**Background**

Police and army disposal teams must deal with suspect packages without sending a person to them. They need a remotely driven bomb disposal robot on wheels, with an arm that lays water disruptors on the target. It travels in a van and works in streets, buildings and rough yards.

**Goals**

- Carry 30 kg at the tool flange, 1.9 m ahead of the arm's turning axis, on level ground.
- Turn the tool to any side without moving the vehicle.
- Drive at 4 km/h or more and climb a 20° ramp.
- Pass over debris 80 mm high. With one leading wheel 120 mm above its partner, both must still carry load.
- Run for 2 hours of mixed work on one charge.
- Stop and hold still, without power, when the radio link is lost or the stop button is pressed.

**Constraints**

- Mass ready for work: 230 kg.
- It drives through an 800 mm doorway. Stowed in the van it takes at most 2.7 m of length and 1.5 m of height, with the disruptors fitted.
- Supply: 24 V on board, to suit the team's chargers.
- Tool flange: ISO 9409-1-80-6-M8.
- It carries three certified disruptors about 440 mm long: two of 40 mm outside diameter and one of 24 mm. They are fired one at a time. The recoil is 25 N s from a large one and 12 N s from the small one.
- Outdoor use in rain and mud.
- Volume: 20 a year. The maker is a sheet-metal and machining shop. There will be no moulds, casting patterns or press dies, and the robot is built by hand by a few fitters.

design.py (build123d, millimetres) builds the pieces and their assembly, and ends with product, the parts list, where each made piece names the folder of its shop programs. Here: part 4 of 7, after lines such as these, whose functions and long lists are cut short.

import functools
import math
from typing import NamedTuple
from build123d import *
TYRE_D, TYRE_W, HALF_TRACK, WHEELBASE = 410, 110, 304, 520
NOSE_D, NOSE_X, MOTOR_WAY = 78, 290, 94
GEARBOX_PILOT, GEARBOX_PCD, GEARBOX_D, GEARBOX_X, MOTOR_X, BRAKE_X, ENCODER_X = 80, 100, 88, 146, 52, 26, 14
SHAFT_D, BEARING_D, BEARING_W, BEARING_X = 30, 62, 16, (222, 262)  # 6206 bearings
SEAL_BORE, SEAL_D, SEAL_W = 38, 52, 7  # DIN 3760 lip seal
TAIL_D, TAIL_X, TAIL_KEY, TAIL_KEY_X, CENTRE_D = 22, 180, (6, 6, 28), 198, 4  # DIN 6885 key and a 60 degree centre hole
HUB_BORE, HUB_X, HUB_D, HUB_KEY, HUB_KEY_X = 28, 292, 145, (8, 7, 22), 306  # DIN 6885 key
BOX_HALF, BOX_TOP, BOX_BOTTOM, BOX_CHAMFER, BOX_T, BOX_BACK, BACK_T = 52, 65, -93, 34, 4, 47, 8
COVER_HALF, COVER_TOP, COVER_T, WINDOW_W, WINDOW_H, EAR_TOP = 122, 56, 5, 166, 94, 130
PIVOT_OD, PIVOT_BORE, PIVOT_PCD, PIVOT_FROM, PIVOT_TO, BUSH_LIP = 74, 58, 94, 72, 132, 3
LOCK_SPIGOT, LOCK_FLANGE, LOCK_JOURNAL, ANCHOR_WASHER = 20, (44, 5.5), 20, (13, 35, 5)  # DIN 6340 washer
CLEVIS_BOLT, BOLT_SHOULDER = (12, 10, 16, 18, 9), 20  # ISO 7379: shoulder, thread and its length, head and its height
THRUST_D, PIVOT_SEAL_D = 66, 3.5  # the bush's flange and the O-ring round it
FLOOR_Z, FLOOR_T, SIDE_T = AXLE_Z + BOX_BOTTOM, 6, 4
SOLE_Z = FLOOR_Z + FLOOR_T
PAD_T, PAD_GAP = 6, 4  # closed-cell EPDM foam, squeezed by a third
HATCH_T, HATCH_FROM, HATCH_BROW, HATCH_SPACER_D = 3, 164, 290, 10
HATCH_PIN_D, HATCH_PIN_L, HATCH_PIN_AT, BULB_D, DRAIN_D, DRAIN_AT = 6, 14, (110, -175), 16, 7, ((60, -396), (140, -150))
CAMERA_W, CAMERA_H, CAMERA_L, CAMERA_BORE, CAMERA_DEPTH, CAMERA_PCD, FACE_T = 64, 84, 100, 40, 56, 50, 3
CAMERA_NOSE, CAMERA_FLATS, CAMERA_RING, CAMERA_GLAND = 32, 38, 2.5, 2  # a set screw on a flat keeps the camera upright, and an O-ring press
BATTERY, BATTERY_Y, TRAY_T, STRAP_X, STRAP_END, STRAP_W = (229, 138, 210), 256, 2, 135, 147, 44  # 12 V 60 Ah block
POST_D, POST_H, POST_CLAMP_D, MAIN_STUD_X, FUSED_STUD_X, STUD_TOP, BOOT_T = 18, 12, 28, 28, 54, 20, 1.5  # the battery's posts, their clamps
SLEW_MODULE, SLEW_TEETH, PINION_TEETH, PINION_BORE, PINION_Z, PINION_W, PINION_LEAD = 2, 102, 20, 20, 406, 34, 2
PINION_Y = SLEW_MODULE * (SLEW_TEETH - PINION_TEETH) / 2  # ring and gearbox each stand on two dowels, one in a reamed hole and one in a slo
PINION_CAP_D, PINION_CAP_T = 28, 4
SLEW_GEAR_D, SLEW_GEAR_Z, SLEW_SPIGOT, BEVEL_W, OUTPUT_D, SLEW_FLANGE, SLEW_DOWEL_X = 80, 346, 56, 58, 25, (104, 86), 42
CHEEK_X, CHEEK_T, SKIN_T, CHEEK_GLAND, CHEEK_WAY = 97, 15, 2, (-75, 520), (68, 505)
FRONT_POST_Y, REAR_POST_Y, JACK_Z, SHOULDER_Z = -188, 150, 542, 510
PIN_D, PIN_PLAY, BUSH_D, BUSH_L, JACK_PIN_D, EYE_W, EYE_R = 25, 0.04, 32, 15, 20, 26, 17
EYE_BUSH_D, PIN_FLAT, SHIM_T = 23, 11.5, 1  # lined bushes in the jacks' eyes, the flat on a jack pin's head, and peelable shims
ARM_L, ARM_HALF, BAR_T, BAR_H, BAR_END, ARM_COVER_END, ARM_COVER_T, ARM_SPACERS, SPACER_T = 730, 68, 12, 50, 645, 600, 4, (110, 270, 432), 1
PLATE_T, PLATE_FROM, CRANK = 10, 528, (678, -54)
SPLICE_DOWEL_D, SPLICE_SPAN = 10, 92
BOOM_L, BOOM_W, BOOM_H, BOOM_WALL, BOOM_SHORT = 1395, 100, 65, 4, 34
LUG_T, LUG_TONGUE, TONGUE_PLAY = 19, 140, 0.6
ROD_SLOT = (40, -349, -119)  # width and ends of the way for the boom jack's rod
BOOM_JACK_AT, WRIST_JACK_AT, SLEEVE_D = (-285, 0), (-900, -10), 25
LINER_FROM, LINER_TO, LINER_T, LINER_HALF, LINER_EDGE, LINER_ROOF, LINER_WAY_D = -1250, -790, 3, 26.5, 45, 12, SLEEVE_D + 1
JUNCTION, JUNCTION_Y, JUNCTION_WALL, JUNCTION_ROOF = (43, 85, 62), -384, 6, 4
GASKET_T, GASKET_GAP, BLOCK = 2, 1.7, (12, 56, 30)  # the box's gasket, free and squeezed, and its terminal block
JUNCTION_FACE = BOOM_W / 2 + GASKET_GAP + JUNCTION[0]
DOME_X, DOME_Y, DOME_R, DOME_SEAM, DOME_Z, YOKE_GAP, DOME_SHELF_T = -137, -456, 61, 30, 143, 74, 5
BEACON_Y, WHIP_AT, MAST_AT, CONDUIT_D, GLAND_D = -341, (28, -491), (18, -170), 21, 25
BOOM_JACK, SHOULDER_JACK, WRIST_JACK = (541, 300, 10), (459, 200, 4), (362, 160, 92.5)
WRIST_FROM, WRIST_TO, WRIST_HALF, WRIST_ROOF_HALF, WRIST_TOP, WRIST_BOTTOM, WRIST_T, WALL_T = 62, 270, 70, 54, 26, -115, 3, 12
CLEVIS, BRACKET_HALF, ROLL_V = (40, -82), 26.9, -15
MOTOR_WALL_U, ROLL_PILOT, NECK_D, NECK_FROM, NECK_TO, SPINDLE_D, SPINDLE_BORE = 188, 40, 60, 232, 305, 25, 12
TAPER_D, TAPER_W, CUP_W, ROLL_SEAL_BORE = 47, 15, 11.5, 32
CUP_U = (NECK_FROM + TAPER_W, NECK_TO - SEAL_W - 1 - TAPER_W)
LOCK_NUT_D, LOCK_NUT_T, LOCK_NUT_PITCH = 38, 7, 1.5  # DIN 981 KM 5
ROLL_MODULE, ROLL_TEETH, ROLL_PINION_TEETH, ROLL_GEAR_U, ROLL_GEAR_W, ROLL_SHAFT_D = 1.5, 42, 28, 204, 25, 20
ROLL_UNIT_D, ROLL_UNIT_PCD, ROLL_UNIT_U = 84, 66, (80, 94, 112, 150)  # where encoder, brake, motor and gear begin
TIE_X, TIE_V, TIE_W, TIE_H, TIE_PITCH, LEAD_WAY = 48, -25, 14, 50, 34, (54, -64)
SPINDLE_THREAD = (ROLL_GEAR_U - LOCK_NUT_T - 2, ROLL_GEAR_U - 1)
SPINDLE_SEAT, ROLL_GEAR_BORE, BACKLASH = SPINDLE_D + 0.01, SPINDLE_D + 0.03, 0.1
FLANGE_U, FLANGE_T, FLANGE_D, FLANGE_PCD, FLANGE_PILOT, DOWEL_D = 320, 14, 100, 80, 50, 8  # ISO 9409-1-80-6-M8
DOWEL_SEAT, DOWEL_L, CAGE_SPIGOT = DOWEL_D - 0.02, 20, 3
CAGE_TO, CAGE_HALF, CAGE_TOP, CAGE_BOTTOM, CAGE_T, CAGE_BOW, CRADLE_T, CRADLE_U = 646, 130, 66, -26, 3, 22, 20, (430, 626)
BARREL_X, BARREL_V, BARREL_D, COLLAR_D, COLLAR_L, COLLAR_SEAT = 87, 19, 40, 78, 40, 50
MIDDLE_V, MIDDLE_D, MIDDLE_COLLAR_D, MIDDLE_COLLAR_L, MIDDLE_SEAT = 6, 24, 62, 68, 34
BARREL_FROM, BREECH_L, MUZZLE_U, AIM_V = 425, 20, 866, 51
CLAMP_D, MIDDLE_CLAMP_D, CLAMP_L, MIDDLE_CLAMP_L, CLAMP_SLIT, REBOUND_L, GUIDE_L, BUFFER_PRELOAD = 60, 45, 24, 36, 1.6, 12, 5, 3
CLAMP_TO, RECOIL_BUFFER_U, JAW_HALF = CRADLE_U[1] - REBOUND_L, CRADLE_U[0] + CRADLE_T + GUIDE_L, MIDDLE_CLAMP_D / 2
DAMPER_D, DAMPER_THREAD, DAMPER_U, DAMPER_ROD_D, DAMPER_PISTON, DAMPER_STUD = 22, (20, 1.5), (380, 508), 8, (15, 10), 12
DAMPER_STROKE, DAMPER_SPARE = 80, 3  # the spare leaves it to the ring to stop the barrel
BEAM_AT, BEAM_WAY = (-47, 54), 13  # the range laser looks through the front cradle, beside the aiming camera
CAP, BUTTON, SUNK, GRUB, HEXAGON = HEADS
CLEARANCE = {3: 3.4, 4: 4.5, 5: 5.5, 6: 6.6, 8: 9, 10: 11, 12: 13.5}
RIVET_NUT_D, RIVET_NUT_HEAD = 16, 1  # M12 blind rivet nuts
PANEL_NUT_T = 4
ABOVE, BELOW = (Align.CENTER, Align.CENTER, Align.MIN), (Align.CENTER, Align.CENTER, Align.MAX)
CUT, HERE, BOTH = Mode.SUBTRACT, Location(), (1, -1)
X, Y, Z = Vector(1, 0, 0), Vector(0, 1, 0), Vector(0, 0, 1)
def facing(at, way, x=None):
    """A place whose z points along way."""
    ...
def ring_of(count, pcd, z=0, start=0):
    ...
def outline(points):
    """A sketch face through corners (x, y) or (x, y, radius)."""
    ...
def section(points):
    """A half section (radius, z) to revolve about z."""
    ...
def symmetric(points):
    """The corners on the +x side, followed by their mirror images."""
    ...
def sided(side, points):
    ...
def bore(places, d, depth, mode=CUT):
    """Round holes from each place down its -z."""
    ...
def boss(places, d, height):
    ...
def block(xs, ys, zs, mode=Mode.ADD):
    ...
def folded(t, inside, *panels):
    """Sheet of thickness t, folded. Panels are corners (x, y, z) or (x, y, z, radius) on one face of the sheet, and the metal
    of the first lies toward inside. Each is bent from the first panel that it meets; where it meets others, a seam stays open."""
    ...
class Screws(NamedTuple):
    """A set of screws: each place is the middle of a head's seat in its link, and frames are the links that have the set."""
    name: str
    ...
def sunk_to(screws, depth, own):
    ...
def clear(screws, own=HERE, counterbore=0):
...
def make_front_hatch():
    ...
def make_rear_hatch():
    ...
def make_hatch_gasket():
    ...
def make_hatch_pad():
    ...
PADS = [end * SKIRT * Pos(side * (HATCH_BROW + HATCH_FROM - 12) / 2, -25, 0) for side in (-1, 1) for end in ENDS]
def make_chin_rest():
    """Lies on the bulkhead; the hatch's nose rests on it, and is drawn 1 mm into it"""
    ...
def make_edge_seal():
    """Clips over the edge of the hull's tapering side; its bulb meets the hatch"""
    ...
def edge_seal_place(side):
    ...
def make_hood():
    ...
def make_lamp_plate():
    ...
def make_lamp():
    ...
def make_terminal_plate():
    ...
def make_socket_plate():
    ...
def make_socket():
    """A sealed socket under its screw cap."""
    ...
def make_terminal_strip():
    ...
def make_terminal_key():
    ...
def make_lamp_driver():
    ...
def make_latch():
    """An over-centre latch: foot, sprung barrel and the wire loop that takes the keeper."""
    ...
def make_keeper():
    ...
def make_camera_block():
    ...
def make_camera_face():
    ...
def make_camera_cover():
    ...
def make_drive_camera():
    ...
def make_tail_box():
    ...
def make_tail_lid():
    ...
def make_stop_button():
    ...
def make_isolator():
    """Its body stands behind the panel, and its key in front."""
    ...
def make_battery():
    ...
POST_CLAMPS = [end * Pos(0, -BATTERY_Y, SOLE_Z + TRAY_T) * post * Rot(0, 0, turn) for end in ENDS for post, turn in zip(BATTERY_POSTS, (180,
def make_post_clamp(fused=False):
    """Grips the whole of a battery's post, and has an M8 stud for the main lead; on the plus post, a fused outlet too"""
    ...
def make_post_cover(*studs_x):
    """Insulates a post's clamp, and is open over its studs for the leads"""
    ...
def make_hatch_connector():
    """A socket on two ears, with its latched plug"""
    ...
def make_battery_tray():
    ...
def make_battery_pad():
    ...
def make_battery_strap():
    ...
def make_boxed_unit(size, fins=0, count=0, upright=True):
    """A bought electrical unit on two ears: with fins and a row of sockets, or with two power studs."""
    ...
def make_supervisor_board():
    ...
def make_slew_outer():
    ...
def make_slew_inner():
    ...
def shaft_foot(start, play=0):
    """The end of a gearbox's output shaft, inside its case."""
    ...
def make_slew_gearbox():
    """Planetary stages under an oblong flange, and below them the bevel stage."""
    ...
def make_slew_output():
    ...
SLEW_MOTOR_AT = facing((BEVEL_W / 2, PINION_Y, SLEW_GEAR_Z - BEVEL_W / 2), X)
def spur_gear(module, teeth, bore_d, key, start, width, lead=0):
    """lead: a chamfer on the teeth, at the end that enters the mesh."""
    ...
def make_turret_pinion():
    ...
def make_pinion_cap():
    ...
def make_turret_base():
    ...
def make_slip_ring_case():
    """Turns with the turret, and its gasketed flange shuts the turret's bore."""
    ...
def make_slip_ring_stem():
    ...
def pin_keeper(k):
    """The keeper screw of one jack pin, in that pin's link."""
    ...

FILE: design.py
def elbow_plate(side):
    with BuildPart() as p:
        with BuildSketch(Plane.YZ.offset(side * (ARM_HALF + PLATE_T / 2))):
            add(outline([(PLATE_FROM, -24, 5), (612, -24, 30), (CRANK[0] + 2, CRANK[1] - 30, 20), (ARM_L + 58, 24, 23), (PLATE_FROM, 24, 5)]))
            with Locations((ARM_L, 0)):
                Circle(PIN_D / 2, mode=CUT)
            with Locations(CRANK):
                Circle(JACK_PIN_D / 2, mode=CUT)
        extrude(amount=PLATE_T / 2, both=True)
        clear(PLATE_SCREWS)
        bore([at * Pos(0, 0, PLATE_T) for at in SPLICE_DOWELS], SPLICE_DOWEL_D, PLATE_T)
        tapped(ELBOW_GRUBS, through=15)
        if side > 0:
            tapped(pin_keeper(5), through=PLATE_T)
    return p.part


def make_left_elbow_plate():
    return elbow_plate(1)


def make_right_elbow_plate():
    return elbow_plate(-1)


def jack_eye(z, reach):
    """The eye of a jack, on a flat neck that reaches toward its body."""
    boss([across(-EYE_W / 2, 0, z)], 2 * EYE_R, EYE_W)
    block((-EYE_W / 2, EYE_W / 2), (5 - EYE_R, EYE_R - 5), sorted((z, z + reach)))
    bore([across(EYE_W / 2, 0, z)], EYE_BUSH_D, EYE_W)


def make_jack_case():
    """Gear case and parallel motor of the two large jacks."""
    with BuildPart() as p:
        for z, wide, near, far in ((32, 58, 28, -66), (52, 78, 34, -101), (85, 78, 34, -101)):
            with BuildSketch(Plane.XY.offset(z)):
                with Locations((0, (near + far) / 2)):
                    RectangleRounded(wide, near - far, wide / 2 - 8)
        loft(ruled=True)
        with BuildSketch(Plane.XY.offset(85)):
            with Locations((0, -64)):
                RectangleRounded(68, 72, 28)
        extrude(amount=147)
        fillet(p.edges().group_by(Axis.Z)[-1], 6)
        block((-22, 22), (-32, -24), (85, 222))
        for side in BOTH:
            boss([Pos(side * 31, y, 85) for y in (-36, -88)], 9, 8)
        boss([Pos(24, -82, 41), Pos(-24, -82, 41), Pos(0, -57, 29)], 7, 12)  # the gear cover's screws
        with BuildSketch(Plane.XY.offset(32)):  # the eye's lock nut
            RegularPolygon(18, 6, major_radius=False, rotation=30)
        extrude(amount=-8)
        jack_eye(0, 33)
    return p.part


def make_jack_tube(jack, start, width, rod_d):
    """The guide tube, with the room in which the rod's nut runs from stop to stop."""
    end, stroke, inward = jack
    low = end - 40 - stroke - 30
    with BuildPart() as p:
        with BuildSketch(Plane.XY.offset(start)):
            RectangleRounded(width, width, width / 5)
            with Locations((width / 2, 0), (-width / 2, 0)):
                Rectangle(3, 5, mode=CUT)
        extrude(amount=end - start)
        bore([Pos(0, 0, end)], rod_d + 0.1, 40)
        bore([Pos(0, 0, end - 40)], rod_d + 6.1, end - 40 - low)
    return p.part


def make_jack_rod(jack, length, rod_d):
    end, stroke, inward = jack
    low = end - 40 - stroke - 30 + inward
    with BuildPart() as p:
        boss([Pos(0, 0, low)], rod_d + 6, 30)
        boss([Pos(0, 0, low)], rod_d, length - 26 - low)
        jack_eye(length, -27)
    return p.part


def make_jack_wiper(jack, width, rod_d):
    with BuildPart() as p:
        with BuildSketch(Plane.XY.offset(jack[0])):
            RectangleRounded(width, width, width / 5)
            Circle(rod_d / 2 + 0.1, mode=CUT)
        extrude(amount=7)
    return p.part


def make_wrist_jack_case():
    with BuildPart() as p:
        with BuildSketch(Plane.XY.offset(22)):
            with Locations((0, -21)):
                RectangleRounded(50, 82, 16)
        extrude(amount=183)
        chamfer(p.edges().group_by(Axis.Z)[0], 5)
        bore([Pos(0, 0, 205)], 28.1, 205 - (WRIST_JACK[0] - 70 - WRIST_JACK[1]))
        jack_eye(0, 23)
    return p.part


# ---------------------------------------------------------------- boom


def make_boom_tube():
    top, side = BOOM_H / 2, BOOM_W / 2
    with BuildPart() as p:
        with BuildSketch(Plane.XZ.offset(BOOM_SHORT)):
            Rectangle(BOOM_W, BOOM_H)
            Rectangle(BOOM_W - 2 * BOOM_WALL, BOOM_H - 2 * BOOM_WALL, mode=CUT)
        extrude(amount=BOOM_L - 2 * BOOM_SHORT)
        with BuildSketch(Plane.XY.offset(-top)):
            with Locations((0, sum(ROD_SLOT[1:]) / 2)):
                RectangleRounded(ROD_SLOT[0], ROD_SLOT[2] - ROD_SLOT[1], 12)
            with Locations((0, WRIST_JACK_AT[0] + 30 - 275)):
                RectangleRounded(57, 550, 12)
        extrude(amount=BOOM_WALL, mode=CUT)
        bore([across(side, *at) for at in (BOOM_JACK_AT, WRIST_JACK_AT)], SLEEVE_D, BOOM_W)
        grommet_hole("Junction")
        grommet_hole("Boom")
        bore(BOOM_NUTS, RIVET_NUT_D, BOOM_WALL)
        clear(LUG_SCREWS)
        clear(LINER_SCREWS)
        bore(LUG_DOWELS, DOWEL_D, BOOM_WALL)
        tapped(JUNCTION_SCREWS, through=BOOM_WALL)
        tapped(DOME_SHELF_SCREWS, through=BOOM_WALL)
        tapped(CLIP_SCREWS._replace(places=[BOOM.inverse() * at * Pos(0, 0, 2) for at in CLIPS[2:]]), through=BOOM_WALL)
    return p.part


def liner_hat():
    """The boom liner as it is folded, before it is drilled."""
    foot = BOOM_WALL - BOOM_H / 2
    band = lambda a, b: [(a[0], LINER_FROM, a[1]), (a[0], LINER_TO, a[1]), (b[0], LINER_TO, b[1]), (b[0], LINER_FROM, b[1])]
    web, flange = band((LINER_HALF, LINER_ROOF), (LINER_HALF, foot)), band((LINER_HALF, foot), (LINER_EDGE, foot))
    return folded(LINER_T, Z, band((-LINER_HALF, LINER_ROOF), (LINER_HALF, LINER_ROOF)), web, sided(-1, web), flange, sided(-1, flange))


def make_boom_liner():
    with BuildPart() as p:
        add(liner_hat())
        bore([across(BOOM_W / 2, *WRIST_JACK_AT)], LINER_WAY_D, BOOM_W)
        tapped(LINER_SCREWS, through=LINER_T)
    return p.part


def make_boom_lug():
    """One of four cheeks that plug into the tube and carry a bush."""
    inner, tongue = BOOM_W / 2 - LUG_T, BOOM_H / 2 - BOOM_WALL - TONGUE_PLAY
    with BuildPart() as p:
        with BuildSketch(Plane.YZ.offset(inner)):
            add(outline([(-LUG_TONGUE, -tongue, 4), (-BOOM_SHORT, -tongue), (-BOOM_SHORT, tongue), (-LUG_TONGUE, tongue, 4)]))
        extrude(amount=LUG_T - BOOM_WALL)
        with BuildSketch(Plane.YZ.offset(inner)):
            Circle(tongue)
            with Locations((-BOOM_SHORT / 2, 0)):
                Rectangle(BOOM_SHORT, 2 * tongue)
            Circle(BUSH_D / 2, mode=CUT)
        extrude(amount=LUG_T)
        tapped(LUG_SCREWS, through=LUG_T - BOOM_WALL)
        bore(LUG_DOWELS[:2], DOWEL_SEAT, LUG_T)
        clear(ENCODER_SCREWS, ENCODERS[1].inverse() * BOOM)
    return p.part


def make_boom_sleeve():
    a, b, inner, out = JACK_PIN_D / 2, SLEEVE_D / 2 - 0.03, EYE_W / 2 + 0.2, BOOM_W / 2
    with BuildPart() as p:
        revolve(section([(a + 0.5, inner), (b - 0.8, inner), (b, inner + 0.8), (b, out), (b + 4, out), (b + 4, out + 2), (a + 0.5, out + 2), (a, out + 1.5), (a, inner + 0.5)]))
    return p.part


def make_junction_box():
    deep, long, high = JUNCTION
    own = JUNCTION_AT
    with BuildPart() as p:
        with BuildSketch(Plane.YZ.offset(-deep / 2)):
            RectangleRounded(long, high, 3)
        extrude(amount=deep)
        with BuildSketch(Plane.YZ.offset(-deep / 2)):
            RectangleRounded(long - 2 * JUNCTION_WALL, high - 2 * JUNCTION_WALL, 18)
        extrude(amount=deep - JUNCTION_ROOF, mode=CUT)
        for ports, d in ((JUNCTION_PORTS[:2], GLAND_D), (JUNCTION_PORTS[2:], 20)):
            bore([own.inverse() * at for at in ports], d, JUNCTION_WALL + 4)
        clear(JUNCTION_SCREWS, own)
        clear(BLOCK_SCREWS, own)
    return p.part


def make_junction_gasket():
    _, long, high = JUNCTION
    with BuildPart() as p:
        with BuildSketch():
            RectangleRounded(long + 3, high + 3, 4)
            RectangleRounded(long - 2 * JUNCTION_WALL, high - 2 * JUNCTION_WALL, 20, mode=CUT)
        extrude(amount=-GASKET_T)
        bore(sunk_to(JUNCTION_SCREWS, JUNCTION[0], GASKET_AT), CLEARANCE[JUNCTION_SCREWS.d], GASKET_T)
    return p.part


def make_terminal_block():
    """Joins the signal trunk and the tool's supply to the boom's small leads; motor and aerial leads pass it unbroken"""
    roof, (deep, long, high) = JUNCTION_FACE - JUNCTION_ROOF, BLOCK
    with BuildPart() as p:
        block((roof - deep, roof), (JUNCTION_Y - long / 2, JUNCTION_Y + long / 2), (-high / 2, high / 2))
        tapped(BLOCK_SCREWS, through=7)
    return p.part


def make_plug():
    """A military circular socket with its plug and back shell."""
    with BuildPart() as p:
        revolve(section([(0, -6), (10, -6), (10, 0), (16, 0), (16, 4), (12, 4), (12, 12), (17, 12), (17, 27), (12, 28), (12, 40), (13.5, 41), (13.5, 62), (11, 65), (0, 65)]))
        bore(ring_of(10, 36, 28), 4, 16)
    return p.part


def make_camera_shelf():
    with BuildPart() as p:
        with BuildSketch(Plane.XY.offset(-BOOM_H / 2)):
            with Locations((DOME_X, DOME_Y)):
                Circle(DOME_R + 6)
            with Locations(((DOME_X + 44) / 2, DOME_Y)):
                RectangleRounded(44 - DOME_X, 96, 5)
        extrude(amount=-DOME_SHELF_T)
        clear(DOME_SHELF_SCREWS)
        clear(DOME_SCREWS, DOME.inverse() * BOOM)
    return p.part


def pan_section(play=0):
    return [(0, DOME_SEAM - 22 - play), (24 + play, DOME_SEAM - 22 - play), (24 + play, DOME_SEAM - 14 + play), (20 + play, DOME_SEAM - 14 + play)]


def make_dome_base():
    foot = -BOOM_H / 2
    with BuildPart() as p:
        revolve(section([(0, foot), (DOME_R + 1, foot), (DOME_R + 1, foot + 7), (DOME_R - 2, foot + 12), (DOME_R - 2, DOME_SEAM - 5), (DOME_R, DOME_SEAM - 4), (DOME_R, DOME_SEAM - 0.5),
                         (20.05, DOME_SEAM - 0.5), *pan_section(0.05)[::-1]]))
        tapped(DOME_SCREWS, through=10)
    return p.part


def make_dome_yoke():
    with BuildPart() as p:
        with BuildSketch(Plane.XZ):
            with BuildLine():
                Polyline((0, DOME_Z + DOME_R), *pan_section(), (20, DOME_SEAM), (DOME_R, DOME_SEAM), (DOME_R, DOME_SEAM + 5), (DOME_R - 2, DOME_SEAM + 8))
                Line((DOME_R - 2, DOME_SEAM + 8), (DOME_R, DOME_Z))
                RadiusArc((DOME_R, DOME_Z), (0, DOME_Z + DOME_R), -DOME_R)
            make_face()
        revolve(axis=Axis.Z)
        with BuildSketch(Plane.XZ):
            with Locations((0, DOME_Z + 20)):
                RectangleRounded(YOKE_GAP, 2 * (DOME_R + 24), 24)
        extrude(amount=DOME_R + 1, both=True, mode=CUT)
        bore([across(YOKE_GAP / 2 + 8, 0, DOME_Z)], 20.1, YOKE_GAP + 16)
        bore([facing((s * 48, -37, z), (s * 48, -37, 0)) for s in BOTH for z in (DOME_Z - 12, DOME_Z - 56)], 6, 4)
    return p.part


def make_dome_ball():
    with BuildPart() as p:
        Sphere(DOME_R - 0.5, rotation=(0, 90, 0))
        Box(YOKE_GAP - 1, 2 * DOME_R, 2 * DOME_R, mode=Mode.INTERSECT)
        boss([across(-YOKE_GAP / 2 - 7.9, 0, 0)], 20, YOKE_GAP + 15.8)
        bore([facing((0, -DOME_R, 0), -Y)], 46, 8)
        bore([Rot(-46, 0, turn) * facing((0, -DOME_R, 0), -Y) for turn in (-15, 0, 15)], 14, 4)
    return p.part


def make_dome_window():
    with BuildPart() as p:
        Cylinder(22.5, 2, align=ABOVE)
    return p.part


def make_beacon_base():
    with BuildPart() as p:
        revolve(section([(0, -16), (6, -16), (6, 0), (41, 0), (41, 6), (38, 10), (37, 52), (0, 52)]))
        bore(ring_of(8, 80, 52), 10, 30)
    return p.part


def make_beacon_lens():
    with BuildPart() as p:
        revolve(section([(0, 52), (36, 52), (35, 85, 9), (0, 86)]))
        bore(ring_of(12, 73, 86), 5, 34)
    return p.part


def make_whip():
    with BuildPart() as p:
        revolve(section([(0, -16), (6, -16), (6, 0), (8, 0), (8, 4), (6, 5), (6, 36), (2.6, 52), (1.8, 166), (3, 168), (3, 178), (0, 180)]))
    return p.part


def make_mast():
    with BuildPart() as p:
        revolve(section([(0, -16), (6, -16), (6, 0), (10, 0), (10, 36), (7, 40), (7, 132), (10, 134), (10, 188), (6, 190), (6, 240), (8, 243), (8, 246), (0, 246)]))
    return p.part


# ---------------------------------------------------------------- wrist


def make_wrist_bracket():
    u, v = CLEVIS
    with BuildPart() as p:
        with BuildSketch(Plane.YZ):
            add(outline([(-WRIST_FROM, WRIST_TOP - 1), (25, WRIST_TOP - 1, 24), (25, -6, 12), (13 - u, -38, 11), (16 - u, v - 16, 14), (-WRIST_FROM, v - 16)]))  # the heel clears the jack's rod with the wrist raised
            Circle(PIN_D / 2, mode=CUT)
            with Locations((-u, v)):
                Circle(JACK_PIN_D / 2, mode=CUT)
        extrude(amount=BRACKET_HALF, both=True)
        with BuildSketch(Plane.XZ):
            with Locations((0, v - 4)):
                RectangleRounded(EYE_W + 0.4, 80, 7)
        extrude(amount=WRIST_FROM, both=True, mode=CUT)
        tapped(BRACKET_SCREWS)
        tapped(WRIST_GRUBS, through=16)
        tapped(pin_keeper(2), through=BRACKET_HALF - EYE_W / 2)
    return p.part


def wrist_wall(u, play=0):
    """One of the three cross walls, which the shell and the floor are screwed to."""
    half, top = WRIST_HALF - WRIST_T - play, WRIST_TOP - WRIST_T
    with BuildPart() as p:
        with BuildSketch(Plane.XZ.offset(u)):
            add(outline(symmetric([(half, WRIST_BOTTOM + WRIST_T, 1), (half, -1.5, 6), (WRIST_ROOF_HALF - 2, top, 6)])))
        extrude(amount=WALL_T)
        tapped(SHELL_SCREWS)
        tapped(WRIST_FLOOR_SCREWS)
    return p.part


def make_wrist_rear_wall():
    with BuildPart() as p:
        add(wrist_wall(WALL_U[0]))
        clear(BRACKET_SCREWS)
        bore([WRIST_GLAND], GLAND_D, WALL_T)
    return p.part


def tie_holes(dowels):
    bore([at * Pos(0, 0, WALL_T) for at in dowels], DOWEL_D, WALL_T)
    clear(TIE_SCREWS)


def make_wrist_tie():
    """Two of these, dowelled at both ends, make one gear case of the motor wall and the front wall."""
    with BuildPart() as p:
        block((TIE_X - TIE_W / 2, TIE_X + TIE_W / 2), (-WALL_U[2], -WALL_U[1] - WALL_T), (TIE_V - TIE_H / 2, TIE_V + TIE_H / 2))
        tapped(TIE_SCREWS)
        dowelled([end[0] for end in TIE_DOWELS])
    return p.part


def make_wrist_motor_wall():
    with BuildPart() as p:
        add(wrist_wall(WALL_U[1], play=0.5))
        bore([ROLL_MOTOR * Pos(0, 0, WALL_U[1] + WALL_T)], ROLL_PILOT, WALL_T)
        bore([ROLL * Pos(0, 0, WALL_U[1] + WALL_T)], LOCK_NUT_D + 4, WALL_T)
        bore([ahead(LEAD_WAY[0], WALL_U[1] + WALL_T, LEAD_WAY[1])], 11, WALL_T)
        clear(ROLL_MOTOR_SCREWS)
        tie_holes(TIE_DOWELS[0])
    return p.part


def make_wrist_front_wall():
    with BuildPart() as p:
        add(wrist_wall(WALL_U[2]))
        bore([ROLL * Pos(0, 0, WRIST_TO)], NECK_D, WALL_T)
        tapped(NECK_SCREWS, through=WALL_T)
        tie_holes(TIE_DOWELS[1])
    return p.part


def make_wrist_shell():
    band = lambda a, b: [(a[0], -WRIST_FROM, a[1]), (a[0], -WRIST_TO, a[1]), (b[0], -WRIST_TO, b[1]), (b[0], -WRIST_FROM, b[1])]
    bevel, side = band((WRIST_ROOF_HALF, WRIST_TOP), (WRIST_HALF, 0)), band((WRIST_HALF, 0), (WRIST_HALF, WRIST_BOTTOM))
    with BuildPart() as p:
        add(folded(WRIST_T, -Z, band((-WRIST_ROOF_HALF, WRIST_TOP), (WRIST_ROOF_HALF, WRIST_TOP)), bevel, sided(-1, bevel), side, sided(-1, side)))
        clear(SHELL_SCREWS)
        grommet_hole("Wrist")
    return p.part


def make_wrist_floor():
    half = WRIST_HALF - WRIST_T - 0.5
    with BuildPart() as p:
        block((-half, half), (-WRIST_TO, -WRIST_FROM), (WRIST_BOTTOM, WRIST_BOTTOM + WRIST_T))
        clear(WRIST_FLOOR_SCREWS)
    return p.part


def make_neck():
    r, seat = NECK_D / 2 - 0.03, TAPER_D / 2 - 0.01  # N7
    with BuildPart() as p:
        revolve(section([(seat + 0.5, NECK_FROM), (r - 0.8, NECK_FROM), (r, NECK_FROM + 0.8), (r, WRIST_TO), (40, WRIST_TO), (40, WRIST_TO + 8), (r, WRIST_TO + 8), (r, NECK_TO - 1), (r - 1, NECK_TO),
                         (seat + 0.5, NECK_TO), (seat, NECK_TO - 0.5), (seat, CUP_U[1]), (20.5, CUP_U[1]), (20.5, CUP_U[0]), (seat, CUP_U[0]), (seat, NECK_FROM + 0.5)]))
        clear(NECK_SCREWS, ROLL)
    return p.part

def make_tool_spindle():
    r, way_r, back, (end, relief) = SPINDLE_SEAT / 2, SPINDLE_BORE / 2, FLANGE_U - FLANGE_T, SPINDLE_THREAD
    thread, root, land, shoulder = SPINDLE_D / 2, SPINDLE_D / 2 - 1.15, ROLL_SEAL_BORE / 2, CUP_U[1] + TAPER_W
    with BuildPart() as p:
        revolve(section([(way_r + 0.5, end), (thread - 1, end), (thread, end + 1), (thread, relief), (root, relief), (root, relief + 2.5), (r, relief + 2.5), (r, shoulder), (land - 0.5, shoulder), (land, shoulder + 1), (land, back),
                         (FLANGE_D / 2 - 1, back), (FLANGE_D / 2, back + 1), (FLANGE_D / 2, FLANGE_U - 0.5), (FLANGE_D / 2 - 0.5, FLANGE_U), (FLANGE_PILOT / 2 + 0.5, FLANGE_U), (FLANGE_PILOT / 2, FLANGE_U - 0.5),
                         (FLANGE_PILOT / 2, FLANGE_U - 6), (way_r, FLANGE_U - 6), (way_r, end + 0.5)]))
        keyseat(ROLL_KEY, SPINDLE_D, ROLL_KEY_U)
        tapped(FLANGE_SCREWS, ROLL, through=FLANGE_T)
        bore([ROLL.inverse() * DOWEL_AT], DOWEL_SEAT, FLANGE_T)
    return p.part


def make_roll_gear():
    return spur_gear(ROLL_MODULE, ROLL_TEETH, ROLL_GEAR_BORE, ROLL_KEY, ROLL_GEAR_U, ROLL_GEAR_W + 1)


def make_roll_spacer():
    return make_ring(SPINDLE_D + 0.2, 31, ROLL_GEAR_U + ROLL_GEAR_W + 1, NECK_FROM)


def make_roll_pinion():
    return spur_gear(ROLL_MODULE, ROLL_PINION_TEETH, ROLL_SHAFT_D, ROLL_PINION_KEY, ROLL_GEAR_U - 3, ROLL_GEAR_W + 4)


def make_spindle_spacer():
    """Lies between the cones, faced to suit, so that the lock nut leaves them no play"""
    return make_ring(SPINDLE_D + 0.2, 31, *CUP_U)


ROLL_PINION_END = ROLL_GEAR_U + ROLL_GEAR_W + 1
ROLL_PINION_SCREWS = Screws("Roll pinion screw, thread lock", SUNK, 5, 12, PINION_CAP_T + 0.5, [ROLL_PINION * Pos(0, 0, ROLL_PINION_END + PINION_CAP_T)], [WRIST])


def make_roll_gearbox():
    with BuildPart() as p:
        revolve(section([(0, ROLL_UNIT_U[3]), (ROLL_UNIT_D / 2, ROLL_UNIT_U[3]), (ROLL_UNIT_D / 2, MOTOR_WALL_U), (ROLL_PILOT / 2 - 0.03, MOTOR_WALL_U), (ROLL_PILOT / 2 - 0.03, MOTOR_WALL_U + 4),
                         (OUTPUT_D / 2 + 0.05, MOTOR_WALL_U + 4), *shaft_foot(MOTOR_WALL_U - 18, 0.05)[::-1]]))
        tapped(ROLL_MOTOR_SCREWS, ROLL_MOTOR, through=10)
    return p.part


def make_roll_output():
    r = ROLL_SHAFT_D / 2 - 0.01
    with BuildPart() as p:
        revolve(section([*shaft_foot(MOTOR_WALL_U - 18), (OUTPUT_D / 2, ROLL_GEAR_U - 3), (r, ROLL_GEAR_U - 3), (r, ROLL_PINION_END - 0.5), (0, ROLL_PINION_END - 0.5)]))
        keyseat(ROLL_PINION_KEY, ROLL_SHAFT_D, ROLL_PINION_KEY_U)
        tapped(ROLL_PINION_SCREWS, ROLL_PINION, through=10)
    return p.part


# ---------------------------------------------------------------- tool head

CAGE_INSIDE = symmetric([(CAGE_HALF - CAGE_T, CAGE_BOTTOM, 1), (CAGE_HALF - CAGE_T, CAGE_TOP - CAGE_T, 5)])


def make_cage_back():
    with BuildPart() as p:
        with BuildSketch(Plane.XZ.offset(FLANGE_U)):
            add(outline([*CAGE_INSIDE, (-62, CAGE_BOTTOM, 8), (-34, ROLL_V - 53, 20), (34, ROLL_V - 53, 20), (62, CAGE_BOTTOM, 8)]))
            with Locations(*BARRELS[:2]):
                Circle(24, mode=CUT)
        extrude(amount=WALL_T)
        boss([facing((0, -FLANGE_U, ROLL_V), Y)], FLANGE_PILOT - 0.06, CAGE_SPIGOT)
        grommet_hole("Tool")
        clear(FLANGE_SCREWS)
        bore([DOWEL_AT * Pos(0, 0, WALL_T)], DOWEL_D, WALL_T)
        tapped(CAGE_SCREWS)
        tapped(CAGE_PLATE_SCREWS)
    return p.part


def cradle():
    own = Pos(0, -CRADLE_U[1], 0)
    with BuildPart() as p:
        with BuildSketch(Plane.XZ):
            add(outline(CAGE_INSIDE))
            with Locations(*BARRELS[:2]):
                Circle(COLLAR_SEAT / 2, mode=CUT)
            with Locations(BARRELS[2]):
                Circle(MIDDLE_SEAT / 2, mode=CUT)
        extrude(amount=CRADLE_T)
        bore([ahead(0, CRADLE_T, AIM_V - 4)], 11, CRADLE_T)
        clear(AIM_SCREWS, own)
        tapped(CAGE_SCREWS, own)
        tapped(SHOE_SCREWS, own)
        tapped(COLLAR_GRUBS, own, through=26)
    return p.part


def make_cradle():
    with BuildPart() as p:
        add(cradle())
        bore([ahead(BEAM_AT[0], CRADLE_T, BEAM_AT[1])], BEAM_WAY, CRADLE_T)
    return p.part


def make_rear_cradle():
    with BuildPart() as p:
        add(cradle())
        bore([ahead(x, CRADLE_T, v) for x, v in DAMPERS], DAMPER_THREAD[0], CRADLE_T)
    return p.part


def make_cage():
    band = lambda a, b: [(a[0], -FLANGE_U, a[1]), (a[0], -CAGE_TO, a[1]), (b[0], -CAGE_TO, b[1]), (b[0], -FLANGE_U, b[1])]
    side = band((CAGE_HALF, CAGE_TOP), (CAGE_HALF, CAGE_BOTTOM))
    windows = [(362, 28, 5), (398, 22, 5), (505, 60, 9), (582, 60, 9)]  # middle, length and corner of each
    with BuildPart() as p:
        add(folded(CAGE_T, -Z, band((-CAGE_HALF, CAGE_TOP), (CAGE_HALF, CAGE_TOP)), side, sided(-1, side)))
        with BuildSketch(Plane.XY.offset(CAGE_TOP)):
            with BuildLine():
                edge = Line((10 - CAGE_HALF, -FLANGE_U), (CAGE_HALF - 10, -FLANGE_U))
                ThreePointArc(edge @ 1, (0, CAGE_BOW - FLANGE_U), edge @ 0)
            make_face()
        extrude(amount=CAGE_T, dir=-Z)
        with BuildSketch(Plane.XY.offset(CAGE_TOP)):
            for x, u, length in ((0, 338, 24), (75, 338, 80), (0, CAGE_WALLS[2] - 14, 44), (BARREL_X + 2, CAGE_WALLS[2], 36)):
                with Locations(*symmetric([(x, -u)])):
                    SlotOverall(length, 5)
            for u, length, corner in windows:
                with Locations((BARREL_X, -u), (-BARREL_X, -u)):
                    RectangleRounded(50 if length > 30 else 38, length, corner)
            with Locations(*[(s * (BARREL_X + d), -458) for s in BOTH for d in (-14, 14)]):
                SlotOverall(18, 6)
            add(outline(symmetric([(56, -345, 6), (56, -412, 6), (40, -424, 6), (40, -562, 8)])))
            with Locations((0, -596)):
                SlotOverall(74, 24)
        extrude(amount=-CAGE_T, mode=CUT)
        with BuildSketch(Plane.YZ):
            for u, length, corner in [(394, 32, 4), (424, 12, 4), *windows[2:]]:
                with Locations((-u, BARREL_V)):
                    RectangleRounded(length, 52, corner)
            with Locations((-455, BARREL_V - 18), (-455, BARREL_V + 18)):
                SlotOverall(16, 6, rotation=90)
        extrude(amount=CAGE_HALF, both=True, mode=CUT)
        clear(CAGE_SCREWS)
        clear(CAGE_PLATE_SCREWS)
        clear(LASER_SCREWS)
    return p.part


def make_cage_shoe():
    half, start = 72, FLANGE_U + WALL_T + 12
    rib = [(half, -start, CAGE_BOTTOM), (half, -CAGE_TO, CAGE_BOTTOM), (half, -CAGE_TO, CAGE_BOTTOM - 18, 4), (half, -start, CAGE_BOTTOM - 34, 4)]
    with BuildPart() as p:
        add(folded(CAGE_T, -Z, *strip(half, (-start, CAGE_BOTTOM), (-CAGE_TO, CAGE_BOTTOM)), rib, sided(-1, rib)))
        clear(SHOE_SCREWS)
        grommet_hole("Shoe")
    return p.part


def collar(barrel_d, seat, outside, length):
    """Guides a barrel in a cradle; its head stands ahead of z = 0, and its tail ends short of the rebound ring."""
    a, b, tail = barrel_d / 2 + 0.1, seat / 2 - 0.05, 1 - CRADLE_T
    with BuildPart() as p:
        revolve(section([(a + 0.5, tail), (b - 0.8, tail), (b, tail + 0.8), (b, 0), (outside / 2, 0), (outside / 2, length - 1.5), (outside / 2 - 1.5, length), (a + 1, length), (a, length - 1), (a, tail + 0.5)]))
    return p.part


def make_collar():
    return collar(BARREL_D, COLLAR_SEAT, COLLAR_D, COLLAR_L)


def make_middle_collar():
    return collar(MIDDLE_D, MIDDLE_SEAT, MIDDLE_COLLAR_D, MIDDLE_COLLAR_L)


def make_rear_collar():
    return collar(BARREL_D, COLLAR_SEAT, CLAMP_D + 4, GUIDE_L)


def make_middle_rear_collar():
    return collar(MIDDLE_D, MIDDLE_SEAT, MIDDLE_CLAMP_D + 4, GUIDE_L)


def barrel_clamp(k, d, outside, screws):
    """A slit collar, with jaws for its two screws on one side and an ear for the damper's rod on the other"""
    length, jaw = CLAMP_LENGTHS[k], d / 2 + 15
    ear = (CLAMPS[k].inverse() * ahead(DAMPERS[k][0], CLAMP_TO - length / 2, DAMPERS[k][1])).position
    with BuildPart() as p:
        with BuildSketch() as sketch:
            Circle(outside / 2)
            add(outline([(0, -JAW_HALF), (jaw, -JAW_HALF, 1), (jaw, JAW_HALF, 1), (0, JAW_HALF)]))
            SlotCenterPoint(ear / 2, ear, 2 * DAMPER_ROD_D)
            fillet([corner for corner in sketch.vertices() if abs(math.hypot(corner.X, corner.Y) - outside / 2) < 0.01 and abs(corner.X) > 1], 9)
            Circle(d / 2, mode=CUT)
        extrude(amount=length / 2, both=True)
        block((0, jaw), (-CLAMP_SLIT / 2, CLAMP_SLIT / 2), (-length, length), CUT)
        bore([Pos(ear.X, ear.Y, length / 2)], DAMPER_ROD_D, length)
        clear(screws)
        tapped(screws)
    return p.part


def make_outer_barrel_clamp():
    return barrel_clamp(0, BARREL_D, CLAMP_D, OUTER_CLAMP_SCREWS)


def make_middle_barrel_clamp():
    return barrel_clamp(2, MIDDLE_D, MIDDLE_CLAMP_D, MIDDLE_CLAMP_SCREWS)


def make_recoil_buffer(d, outside, clamp_l):
    """Drawn at its free length, into the clamp that it presses forward."""
    return make_ring(d + 1, outside, RECOIL_BUFFER_U, CLAMP_TO - clamp_l + BUFFER_PRELOAD, 1)


def make_rebound_ring(d, outside):
    return make_ring(d + 1, outside + 4, CLAMP_TO, CRADLE_U[1], 1)


DAMPER_GLAND_U = DAMPER_U[1] - 20


def make_damper_cylinder():
    """Screws into the rear cradle from behind, up to its shoulder"""
    (start, end), r, thread = DAMPER_U, DAMPER_D / 2, DAMPER_THREAD[0] / 2
    with BuildPart() as p:
        revolve(section([(0, start + 8), (r - 1, start + 8), (r, start + 9), (r, CRADLE_U[0]), (thread, CRADLE_U[0]), (thread, end - 1), (thread - 1, end), (0, end)]))
        with BuildSketch(Plane.XY.offset(start)):
            RegularPolygon(6.5, 6, major_radius=False)
        extrude(amount=8)
        bore([Pos(0, 0, end)], DAMPER_ROD_D + 0.1, end - DAMPER_GLAND_U)
        bore([Pos(0, 0, DAMPER_GLAND_U)], DAMPER_PISTON[0] + 0.1, DAMPER_STROKE + DAMPER_PISTON[1])
    return p.part


def make_damper_rod():
    """Its stud stands ahead of z = 0, in the clamp's ear"""
    piston = DAMPER_GLAND_U - DAMPER_SPARE - CLAMP_TO + CLAMP_L
    with BuildPart() as p:
        boss([Pos(0, 0, piston)], DAMPER_ROD_D, DAMPER_STUD - piston)
        chamfer(p.edges().sort_by(Axis.Z)[-1], 0.6)
        bore([Pos(0, 0, piston)], *DAMPER_PISTON, Mode.ADD)
        with BuildSketch():
            RegularPolygon(6, 6, major_radius=False)
        extrude(amount=-4)
    return p.part


def make_cage_plate():
    with BuildPart() as p:
        with BuildSketch():
            add(outline(symmetric([(0, -9, 20), (42, -5, 3), (42, 5, 3), (0, 9, 20)])))
        extrude(amount=CAGE_T)
        clear(CAGE_PLATE_SCREWS, CAGE_PLATE)
    return p.part


def make_barrel(d):
    """The outside of a bought, certified tool."""
    with BuildPart() as p:
        revolve(section([(0, BARREL_FROM - BREECH_L), (d / 4, BARREL_FROM - BREECH_L), (d / 4, BARREL_FROM), (d / 2 - 1, BARREL_FROM), (d / 2, BARREL_FROM + 1), (d / 2, MUZZLE_U - 22), (0, MUZZLE_U - 22)]))
    return p.part


def make_barrel_cap(d):
    with BuildPart() as p:
        boss([Pos(0, 0, MUZZLE_U - 22)], d + 3, 26)
        fillet(p.edges().sort_by(Axis.Z)[-1], 3)
        block((-d / 2 - 4, 4), (-6, d / 2 + 10), (MUZZLE_U + 3, MUZZLE_U + 5))  # pull tab
    return p.part


def make_aiming_camera():
    with BuildPart() as p:
        block((-37, 37), (-CAGE_TO - 32, -CAGE_TO), (MIDDLE_V + MIDDLE_COLLAR_D / 2 + 1, CAGE_TOP + 2))
        boss([ahead(0, CAGE_TO + 32, AIM_V)], 17, 4)
        tapped(AIM_SCREWS, through=12)
    return p.part


def make_aiming_face():
    with BuildPart() as p:
        with BuildSketch(Plane.XZ.offset(CAGE_TO + 32)):
            add(outline(symmetric([(39, 14, 6), (39, CAGE_TOP - 1, 3)])))
            with Locations((0, MIDDLE_V)):
                Circle(MIDDLE_COLLAR_D / 2 + 0.8, mode=CUT)
            with Locations((0, AIM_V)):
                Circle(8.5, mode=CUT)
        extrude(amount=3)
    return p.part


def make_interface_unit():
    with BuildPart() as p:
        block((-38, 38), (-CRADLE_U[0], -348), (MIDDLE_V + 18, CAGE_TOP - 14))
        with Locations((0, -388, CAGE_TOP - 14)), GridLocations(18, 19, 2, 4):
            Box(15, 16, 7, align=ABOVE)
        tapped(INITIATOR_SCREWS, through=12)
    return p.part


def make_range_laser():
    with BuildPart() as p:
        block((BEAM_AT[0] - 9, -8), (-580, -526), (BEAM_AT[1] - 9, CAGE_TOP - CAGE_T))
        boss([ahead(BEAM_AT[0], 580, BEAM_AT[1])], BEAM_WAY - 1, 3)
        tapped(LASER_SCREWS, through=7)
    return p.part


# ---------------------------------------------------------------- assembly


def placed(piece, frames, *places):
    """Copies of a piece at each place in each frame."""
    return [frame * at * piece for frame in frames for at in places or [HERE]]


def fitted(screws):
    return placed(make_screw(screws.kind, screws.d, screws.length), screws.frames, *screws.places)


def grommets(name, *frames):
    return placed(make_grommet(*GROMMETS[name][1:]), frames, GROMMETS[name][0])


SIDEWAYS = [across(0, 0, 0, side) for side in BOTH]
TURNED_OVER = [HERE, Rot(0, 180, 0)]
BEARINGS = [Pos(0, 0, x) for x in BEARING_X]
NECK_BEARINGS = [ROLL * facing((0, 0, u), Z * out) for u, out in zip(CUP_U, (-1, 1))]
TRUNNION_BUSHES = [PIVOT * Pos(0, 0, PIVOT_FROM) * Rot(180, 0, 0), PIVOT * Pos(0, 0, PIVOT_TO)]
SHOULDER_BUSHES = [TURRET * facing((side * CHEEK_X, 0, SHOULDER_Z), -X * side) for side in BOTH]
ELBOW_BUSHES = [BOOM * across(BOOM_W / 2, 0, 0, side) for side in BOTH]
WRIST_BUSHES = [BOOM * facing((side * (BOOM_W / 2 - LUG_T), -BOOM_L, 0), -X * side) for side in BOTH]
COLLARS = [[ahead(x, u + CRADLE_T, v) for u in CRADLE_U] for x, v in BARRELS]
NOSE_KEYS = [TERMINALS * Pos(17 * k - 25.5, 0, 14) for k in range(4)]
CAGE_KEYS = [WRIST * Pos(9 * side * (-1) ** k, 19 * k - 416.5, CAGE_TOP - 7) for side in BOTH for k in range(4)]
ON_BOOM = [BOOM * at * Pos(0, 0, RIVET_NUT_HEAD) for at in BOOM_NUTS]
SOCKET_NUTS = [at * Pos(0, 0, -grip - PANEL_NUT_T) for places, grip in ((SOCKETS, HATCH_T + 2), (TAIL_FITTINGS[2:], HATCH_T)) for at in places]
PINION_CAPS = [PINION * Pos(0, 0, PINION_Z + PINION_W), WRIST * ROLL_PINION * Pos(0, 0, ROLL_PINION_END)]
JACK_EYES = [frame * across(-EYE_W / 2, 0, z) for frame, length in ((SHOULDER_JACK_FRAME, SHOULDER_JACK_L), (BOOM_JACK_FRAME, BOOM_JACK_L), (WRIST_JACK_FRAME, WRIST_JACK_L)) for z in (0, length)]
SHIMS = [frame * across(x, y, 0, side) for frame, x, y in ((ARM, BOOM_W / 2 + BUSH_LIP + 0.2, ARM_L), (WRIST, BRACKET_HALF, 0)) for side in BOTH]
OUTER_BORES, MIDDLE_BORE = [WRIST * ahead(x, 0, v) for x, v in BARRELS[:2]], WRIST * ahead(0, 0, MIDDLE_V)

if __name__ == "__main__":
    assembly = Compound(children=[
        make_hull_floor(),  # Hull floor-1
        *placed(make_hull_side(), ENDS),  # Hull side
        *placed(make_bulkhead(), ENDS),  # Bulkhead
        *placed(make_cross_frame(), ENDS),  # Cross frame
        *placed(make_hull_knee(), ENDS),  # Hull knee
        *placed(make_deck_rail(), ENDS),  # Deck rail
        *placed(make_shelf_ledge(), ENDS),  # Shelf ledge
        make_deck(),  # Deck-1
        *placed(make_deck_seal(), ENDS),  # Deck seal
        *fitted(DECK_SCREWS),  # Deck screw, thread lock
        *placed(make_pivot_housing(), AXLES, PIVOT),  # Pivot housing
        *fitted(PIVOT_SCREWS),  # Pivot screw, thread lock
        *placed(make_trunnion_bush(), AXLES, *TRUNNION_BUSHES),  # Trunnion bush
        *placed(make_buffer(), BUFFERS),  # Buffer
        *fitted(BUFFER_SCREWS),  # Buffer screw, thread lock
        *placed(make_clinch_nut(6), KEEPERS, Pos(0, 0, -SIDE_T)),  # Keeper nut
        *placed(make_axle_shell(), AXLES),  # Axle shell
        *placed(make_clinch_nut(10), AXLES, *sunk_to(COVER_SCREWS, COVER_T + BOX_T, HERE)),  # Cover nut
        *placed(make_clinch_nut(8), AXLES, *sunk_to(TOW_SCREWS, 2 * BOX_T, HERE)),  # Tow bracket nut
        *placed(make_axle_back(), AXLES),  # Axle back
        *placed(make_trunnion(), AXLES, PIVOT),  # Trunnion
        *fitted(TRUNNION_SCREWS),  # Trunnion screw, thread lock
        *placed(make_dowel(), AXLES, *TRUNNION_DOWELS),  # Trunnion dowel
        *placed(make_stop_bar(), AXLES),  # Stop bar
        *placed(make_dowel(), AXLES, *STOP_DOWELS),  # Stop bar dowel
        *fitted(STOP_SCREWS),  # Stop bar screw, thread lock
        *placed(make_lock_boss(), AXLES, LOCK_BOSS),  # Lock boss
        *placed(make_lock_cylinder(), AXLES, LOCK),  # Axle lock cylinder
        *placed(make_lock_rod(), AXLES, LOCK),  # Axle lock rod
        *placed(make_ring(*ANCHOR_WASHER[:2], -ANCHOR_WASHER[2], 0), AXLES, *ANCHOR_BOLTS.places),  # Anchor washer
        *fitted(ANCHOR_BOLTS),  # Anchor bolt, thread lock
        *fitted(ANCHOR_CAP_SCREWS),  # Anchor cap screw, thread lock
        *placed(make_shoulder_bolt(*CLEVIS_BOLT), AXLES, LOCK * CLEVIS_BOLT_AT),  # Clevis bolt, thread lock
        *placed(make_grease_nipple(), AXLES, PIVOT * NIPPLE_AT),  # Grease nipple
        *placed(make_o_ring(THRUST_D, PIVOT_SEAL_D), AXLES, PIVOT * Pos(0, 0, PIVOT_FROM - BUSH_LIP / 2)),  # Pivot seal
        *placed(make_axle_cover(), AXLES),  # Axle cover
        *fitted(COVER_SCREWS),  # Axle cover screw, thread lock
        *placed(make_cover_register(), AXLES),  # Cover register
        *fitted(REGISTER_SCREWS),  # Register screw, thread lock
        *placed(make_skid_plate(), AXLES, SKID),  # Skid plate
        *fitted(SKID_SCREWS),  # Skid screw, thread lock
        *placed(make_tow_bracket(), AXLES),  # Tow bracket
        *fitted(TOW_SCREWS),  # Tow bracket screw, thread lock
        *placed(make_drive_ring(), WHEELS),  # Drive ring
        *placed(make_drive_housing(), WHEELS),  # Drive housing
        *fitted(DRUM_SCREWS),  # Drum screw, thread lock
        *placed(make_bearing_ring(SHAFT_D, BEARING_D, BEARING_W, True), WHEELS, *BEARINGS),  # Wheel bearing outer
        *placed(make_bearing_ring(SHAFT_D, BEARING_D, BEARING_W, False), WHEELS, *BEARINGS),  # Wheel bearing inner
        *placed(make_bearing_spacer(), WHEELS),  # Bearing spacer
        *placed(make_inner_spacer(), WHEELS),  # Inner spacer
        *placed(make_ring(SEAL_BORE, SEAL_D, NOSE_X - SEAL_W, NOSE_X), WHEELS),  # Shaft seal
        *placed(make_hub_shaft(), WHEELS),  # Hub shaft
        *placed(make_circlip(28.6, 40, 1.5), WHEELS, Pos(0, 0, BEARING_X[0] - 1.55)),  # Hub circlip
        *placed(make_key(TAIL_KEY), WHEELS, key_place(TAIL_KEY, TAIL_D, TAIL_KEY_X)),  # Drive key
        *placed(make_key(HUB_KEY), WHEELS, key_place(HUB_KEY, HUB_BORE, HUB_KEY_X)),  # Hub key
        *placed(make_wheel_gearbox(), WHEELS),  # Wheel gearbox
        *placed(make_wheel_output(), WHEELS),  # Wheel gear output
        *placed(make_can(80, MOTOR_X, GEARBOX_X, 14), WHEELS),  # Wheel motor
        *placed(make_can(72, BRAKE_X, MOTOR_X), WHEELS),  # Wheel brake
        *placed(make_can(44, ENCODER_X, BRAKE_X), WHEELS),  # Wheel encoder
        *fitted(GEARBOX_SCREWS),  # Gearbox screw, thread lock
        *placed(make_wheel_hub(), WHEELS),  # Wheel hub
        *placed(make_hub_cap(), WHEELS),  # Hub cap
        *fitted(CAP_SCREWS),  # Hub cap screw, thread lock

        *fitted(SHAFT_SCREWS),  # Hub shaft screw, thread lock
        *placed(make_rim(), WHEELS, Pos(0, 0, HALF_TRACK)),  # Rim
        *placed(make_tyre(), WHEELS, Pos(0, 0, HALF_TRACK)),  # Tyre
        *placed(make_valve(), WHEELS, VALVE_AT),  # Tyre valve
        *fitted(WHEEL_BOLTS),  # Wheel bolt
        *placed(make_battery_tray(), ENDS, Pos(0, -BATTERY_Y, SOLE_Z)),  # Battery tray
        *placed(make_battery(), ENDS, Pos(0, -BATTERY_Y, SOLE_Z + TRAY_T)),  # Battery
        *placed(make_battery_pad(), ENDS, Pos(0, -BATTERY_Y, SOLE_Z + TRAY_T + BATTERY[2])),  # Battery pad
        *placed(make_battery_strap(), ENDS, Pos(0, -BATTERY_Y, SOLE_Z)),  # Battery strap
        *fitted(STRAP_SCREWS),  # Battery screw, thread lock
        make_shelf(),  # Shelf-1
        *fitted(SHELF_SCREWS),  # Shelf screw, thread lock
        *placed(make_boxed_unit(WHEEL_DRIVER, 9, 7), WHEEL_DRIVERS),  # Wheel motor driver
        *placed(make_boxed_unit(CONTACTOR), CONTACTORS),  # Contactor
        COMPUTER_AT * make_boxed_unit(COMPUTER, 6, 5),  # Main controller-1
        CONVERTER_AT * make_boxed_unit(CONVERTER, 8, 5),  # Converter-1
        FUSE_AT * make_boxed_unit(FUSE),  # Main fuse-1
        FUSE_BLOCK_AT * make_boxed_unit(FUSE_BLOCK, 1, 4),  # Fuse block-1
        ARM_FUSE_AT * make_boxed_unit(ARM_FUSE),  # Arm fuse-1
        CONNECTOR_AT * make_hatch_connector(),  # Hatch connector-1
        *fitted(FRAME_SCREWS),  # Frame unit screw, thread lock
        POST_CLAMPS[3] * make_post_clamp(fused=True),  # Battery post fuse-1
        POST_CLAMPS[3] * make_post_cover(MAIN_STUD_X, FUSED_STUD_X),  # Plus post cover-1
        *placed(make_post_clamp(), POST_CLAMPS[:3]),  # Post clamp
        *placed(make_post_cover(MAIN_STUD_X), POST_CLAMPS[:3]),  # Post cover
        *fitted(UNIT_SCREWS),  # Unit screw, thread lock
        *placed(make_standoff(), [BOARD_AT], *BOARD_CORNERS),  # Board standoff
        BOARD_AT * make_supervisor_board(),  # Supervisor board-1
        *fitted(BOARD_SCREWS),  # Board screw, thread lock
        make_front_hatch(),  # Front hatch-1
        ENDS[1] * make_rear_hatch(),  # Rear hatch-1
        *placed(make_hatch_gasket(), ENDS),  # Hatch gasket
        *placed(make_hatch_pad(), PADS),  # Hatch pad
        *placed(make_dowel(HATCH_PIN_D, HATCH_PIN_L), ENDS, *[at * Pos(0, 0, -HATCH_PIN_L / 2) for at in HATCH_PINS]),  # Hatch pin
        *placed(make_chin_rest(), ENDS),  # Chin rest
        *placed(make_edge_seal(), ENDS, edge_seal_place(1), edge_seal_place(-1)),  # Edge seal
        *fitted(CHIN_SCREWS),  # Chin screw, thread lock
        *placed(make_ring(5.3, HATCH_SPACER_D, 0, PAD_GAP), ENDS, *sunk_to(HATCH_SCREWS, HATCH_SCREWS.grip, HERE)),  # Hatch spacer
        *fitted(HATCH_SCREWS),  # Hatch screw
        *placed(make_latch(), ENDS, latch_place(1), latch_place(-1)),  # Latch
        *fitted(LATCH_SCREWS),  # Latch screw, thread lock
        *placed(make_keeper(), KEEPERS),  # Latch keeper
        make_hood(),  # Hood-1
        *placed(make_lamp_plate(), [LAMPS[0], LAMPS[1] * Pos(0, 0, FACE_T) * Rot(180, 0, 0)]),  # Lamp plate
        *placed(make_lamp(), LAMPS),  # Lamp
        *fitted(LAMP_SCREWS),  # Lamp screw
        make_lamp_driver(),  # Lamp driver-1
        *fitted(DIMMER_SCREWS),  # Lamp driver screw, thread lock
        NOSE * make_terminal_plate(),  # Terminal plate-1
        NOSE * make_socket_plate(),  # Socket plate-1
        *fitted(PANEL_SCREWS),  # Panel screw, thread lock
        *placed(make_socket(), [*SOCKETS, *TAIL_FITTINGS[2:]]),  # Capped socket
        *placed(make_panel_nut(20), SOCKET_NUTS),  # Socket nut
        TERMINALS * make_terminal_strip(),  # Terminal strip-1
        *placed(make_terminal_key(), NOSE_KEYS[::2]),  # Red terminal
        *placed(make_terminal_key(), NOSE_KEYS[1::2]),  # Black terminal
        *fitted(TERMINAL_SCREWS),  # Terminal screw
        *placed(make_camera_block(), CAMERAS),  # Camera block
        *placed(make_drive_camera(), CAMERAS),  # Drive camera
        *placed(make_o_ring(CAMERA_NOSE, CAMERA_RING), CAMERAS, Pos(0, 0, -CAMERA_GLAND / 2)),  # Camera O-ring
        *fitted(CAMERA_GRUBS),  # Camera set screw, thread lock
        *placed(make_camera_face(), CAMERAS),  # Camera face
        *fitted(FACE_SCREWS),  # Camera face screw
        *fitted(HOOD_SCREWS),  # Hood screw, thread lock
        *fitted(MOUNT_SCREWS),  # Camera mount screw, thread lock
        CAMERAS[1] * SIDE_COVER_AT * make_camera_cover(),  # Camera cover-1
        *fitted(SIDE_COVER_SCREWS),  # Camera cover screw, thread lock
        make_tail_box(),  # Tail box-1
        make_tail_lid(),  # Tail lid-1
        *fitted(BLANKING_SCREWS),  # Blanking screw, thread lock
        TAIL_FITTINGS[0] * make_stop_button(),  # Stop button-1
        TAIL_FITTINGS[1] * make_isolator(),  # Isolator switch-1
        *placed(make_panel_nut(22), [TAIL_FITTINGS[0] * Pos(0, 0, -HATCH_T - PANEL_NUT_T), TAIL_FITTINGS[1]]),  # Switch nut
        make_slew_outer(),  # Slewing ring outer-1
        TURRET * make_slew_inner(),  # Slewing ring inner-1
        *fitted(SLEW_OUTER_SCREWS),  # Outer ring screw, thread lock
        *fitted(SLEW_INNER_SCREWS),  # Inner ring screw, thread lock
        Pos(0, PINION_Y, 0) * make_slew_gearbox(),  # Turret gearbox-1
        PINION * make_slew_output(),  # Turret gear output-1
        SLEW_MOTOR_AT * make_can(57, 0, 88, 12),  # Turret motor-1
        SLEW_MOTOR_AT * make_can(50, 88, 110),  # Turret brake-1
        SLEW_MOTOR_AT * make_can(42, 110, 126),  # Turret encoder-1
        *placed(make_dowel(), [*RING_DOWELS, *GEARBOX_DOWELS]),  # Deck dowel
        *fitted(SLEW_MOTOR_SCREWS),  # Turret motor screw, thread lock
        PINION * key_place(PINION_KEY, PINION_BORE, PINION_Z + PINION_W / 2) * make_key(PINION_KEY),  # Pinion key-1
        PINION * make_turret_pinion(),  # Turret pinion-1
        *placed(make_pinion_cap(), PINION_CAPS),  # Pinion cap
        *fitted(PINION_SCREWS),  # Pinion screw, thread lock
        TURRET * make_turret_base(),  # Turret base-1
        *placed(make_dowel(), [TURRET], *POSTS, *CHEEK_DOWELS),  # Turret dowel
        TURRET * make_slip_ring_case(),  # Slip ring case-1
        make_slip_ring_stem(),  # Slip ring stem-1
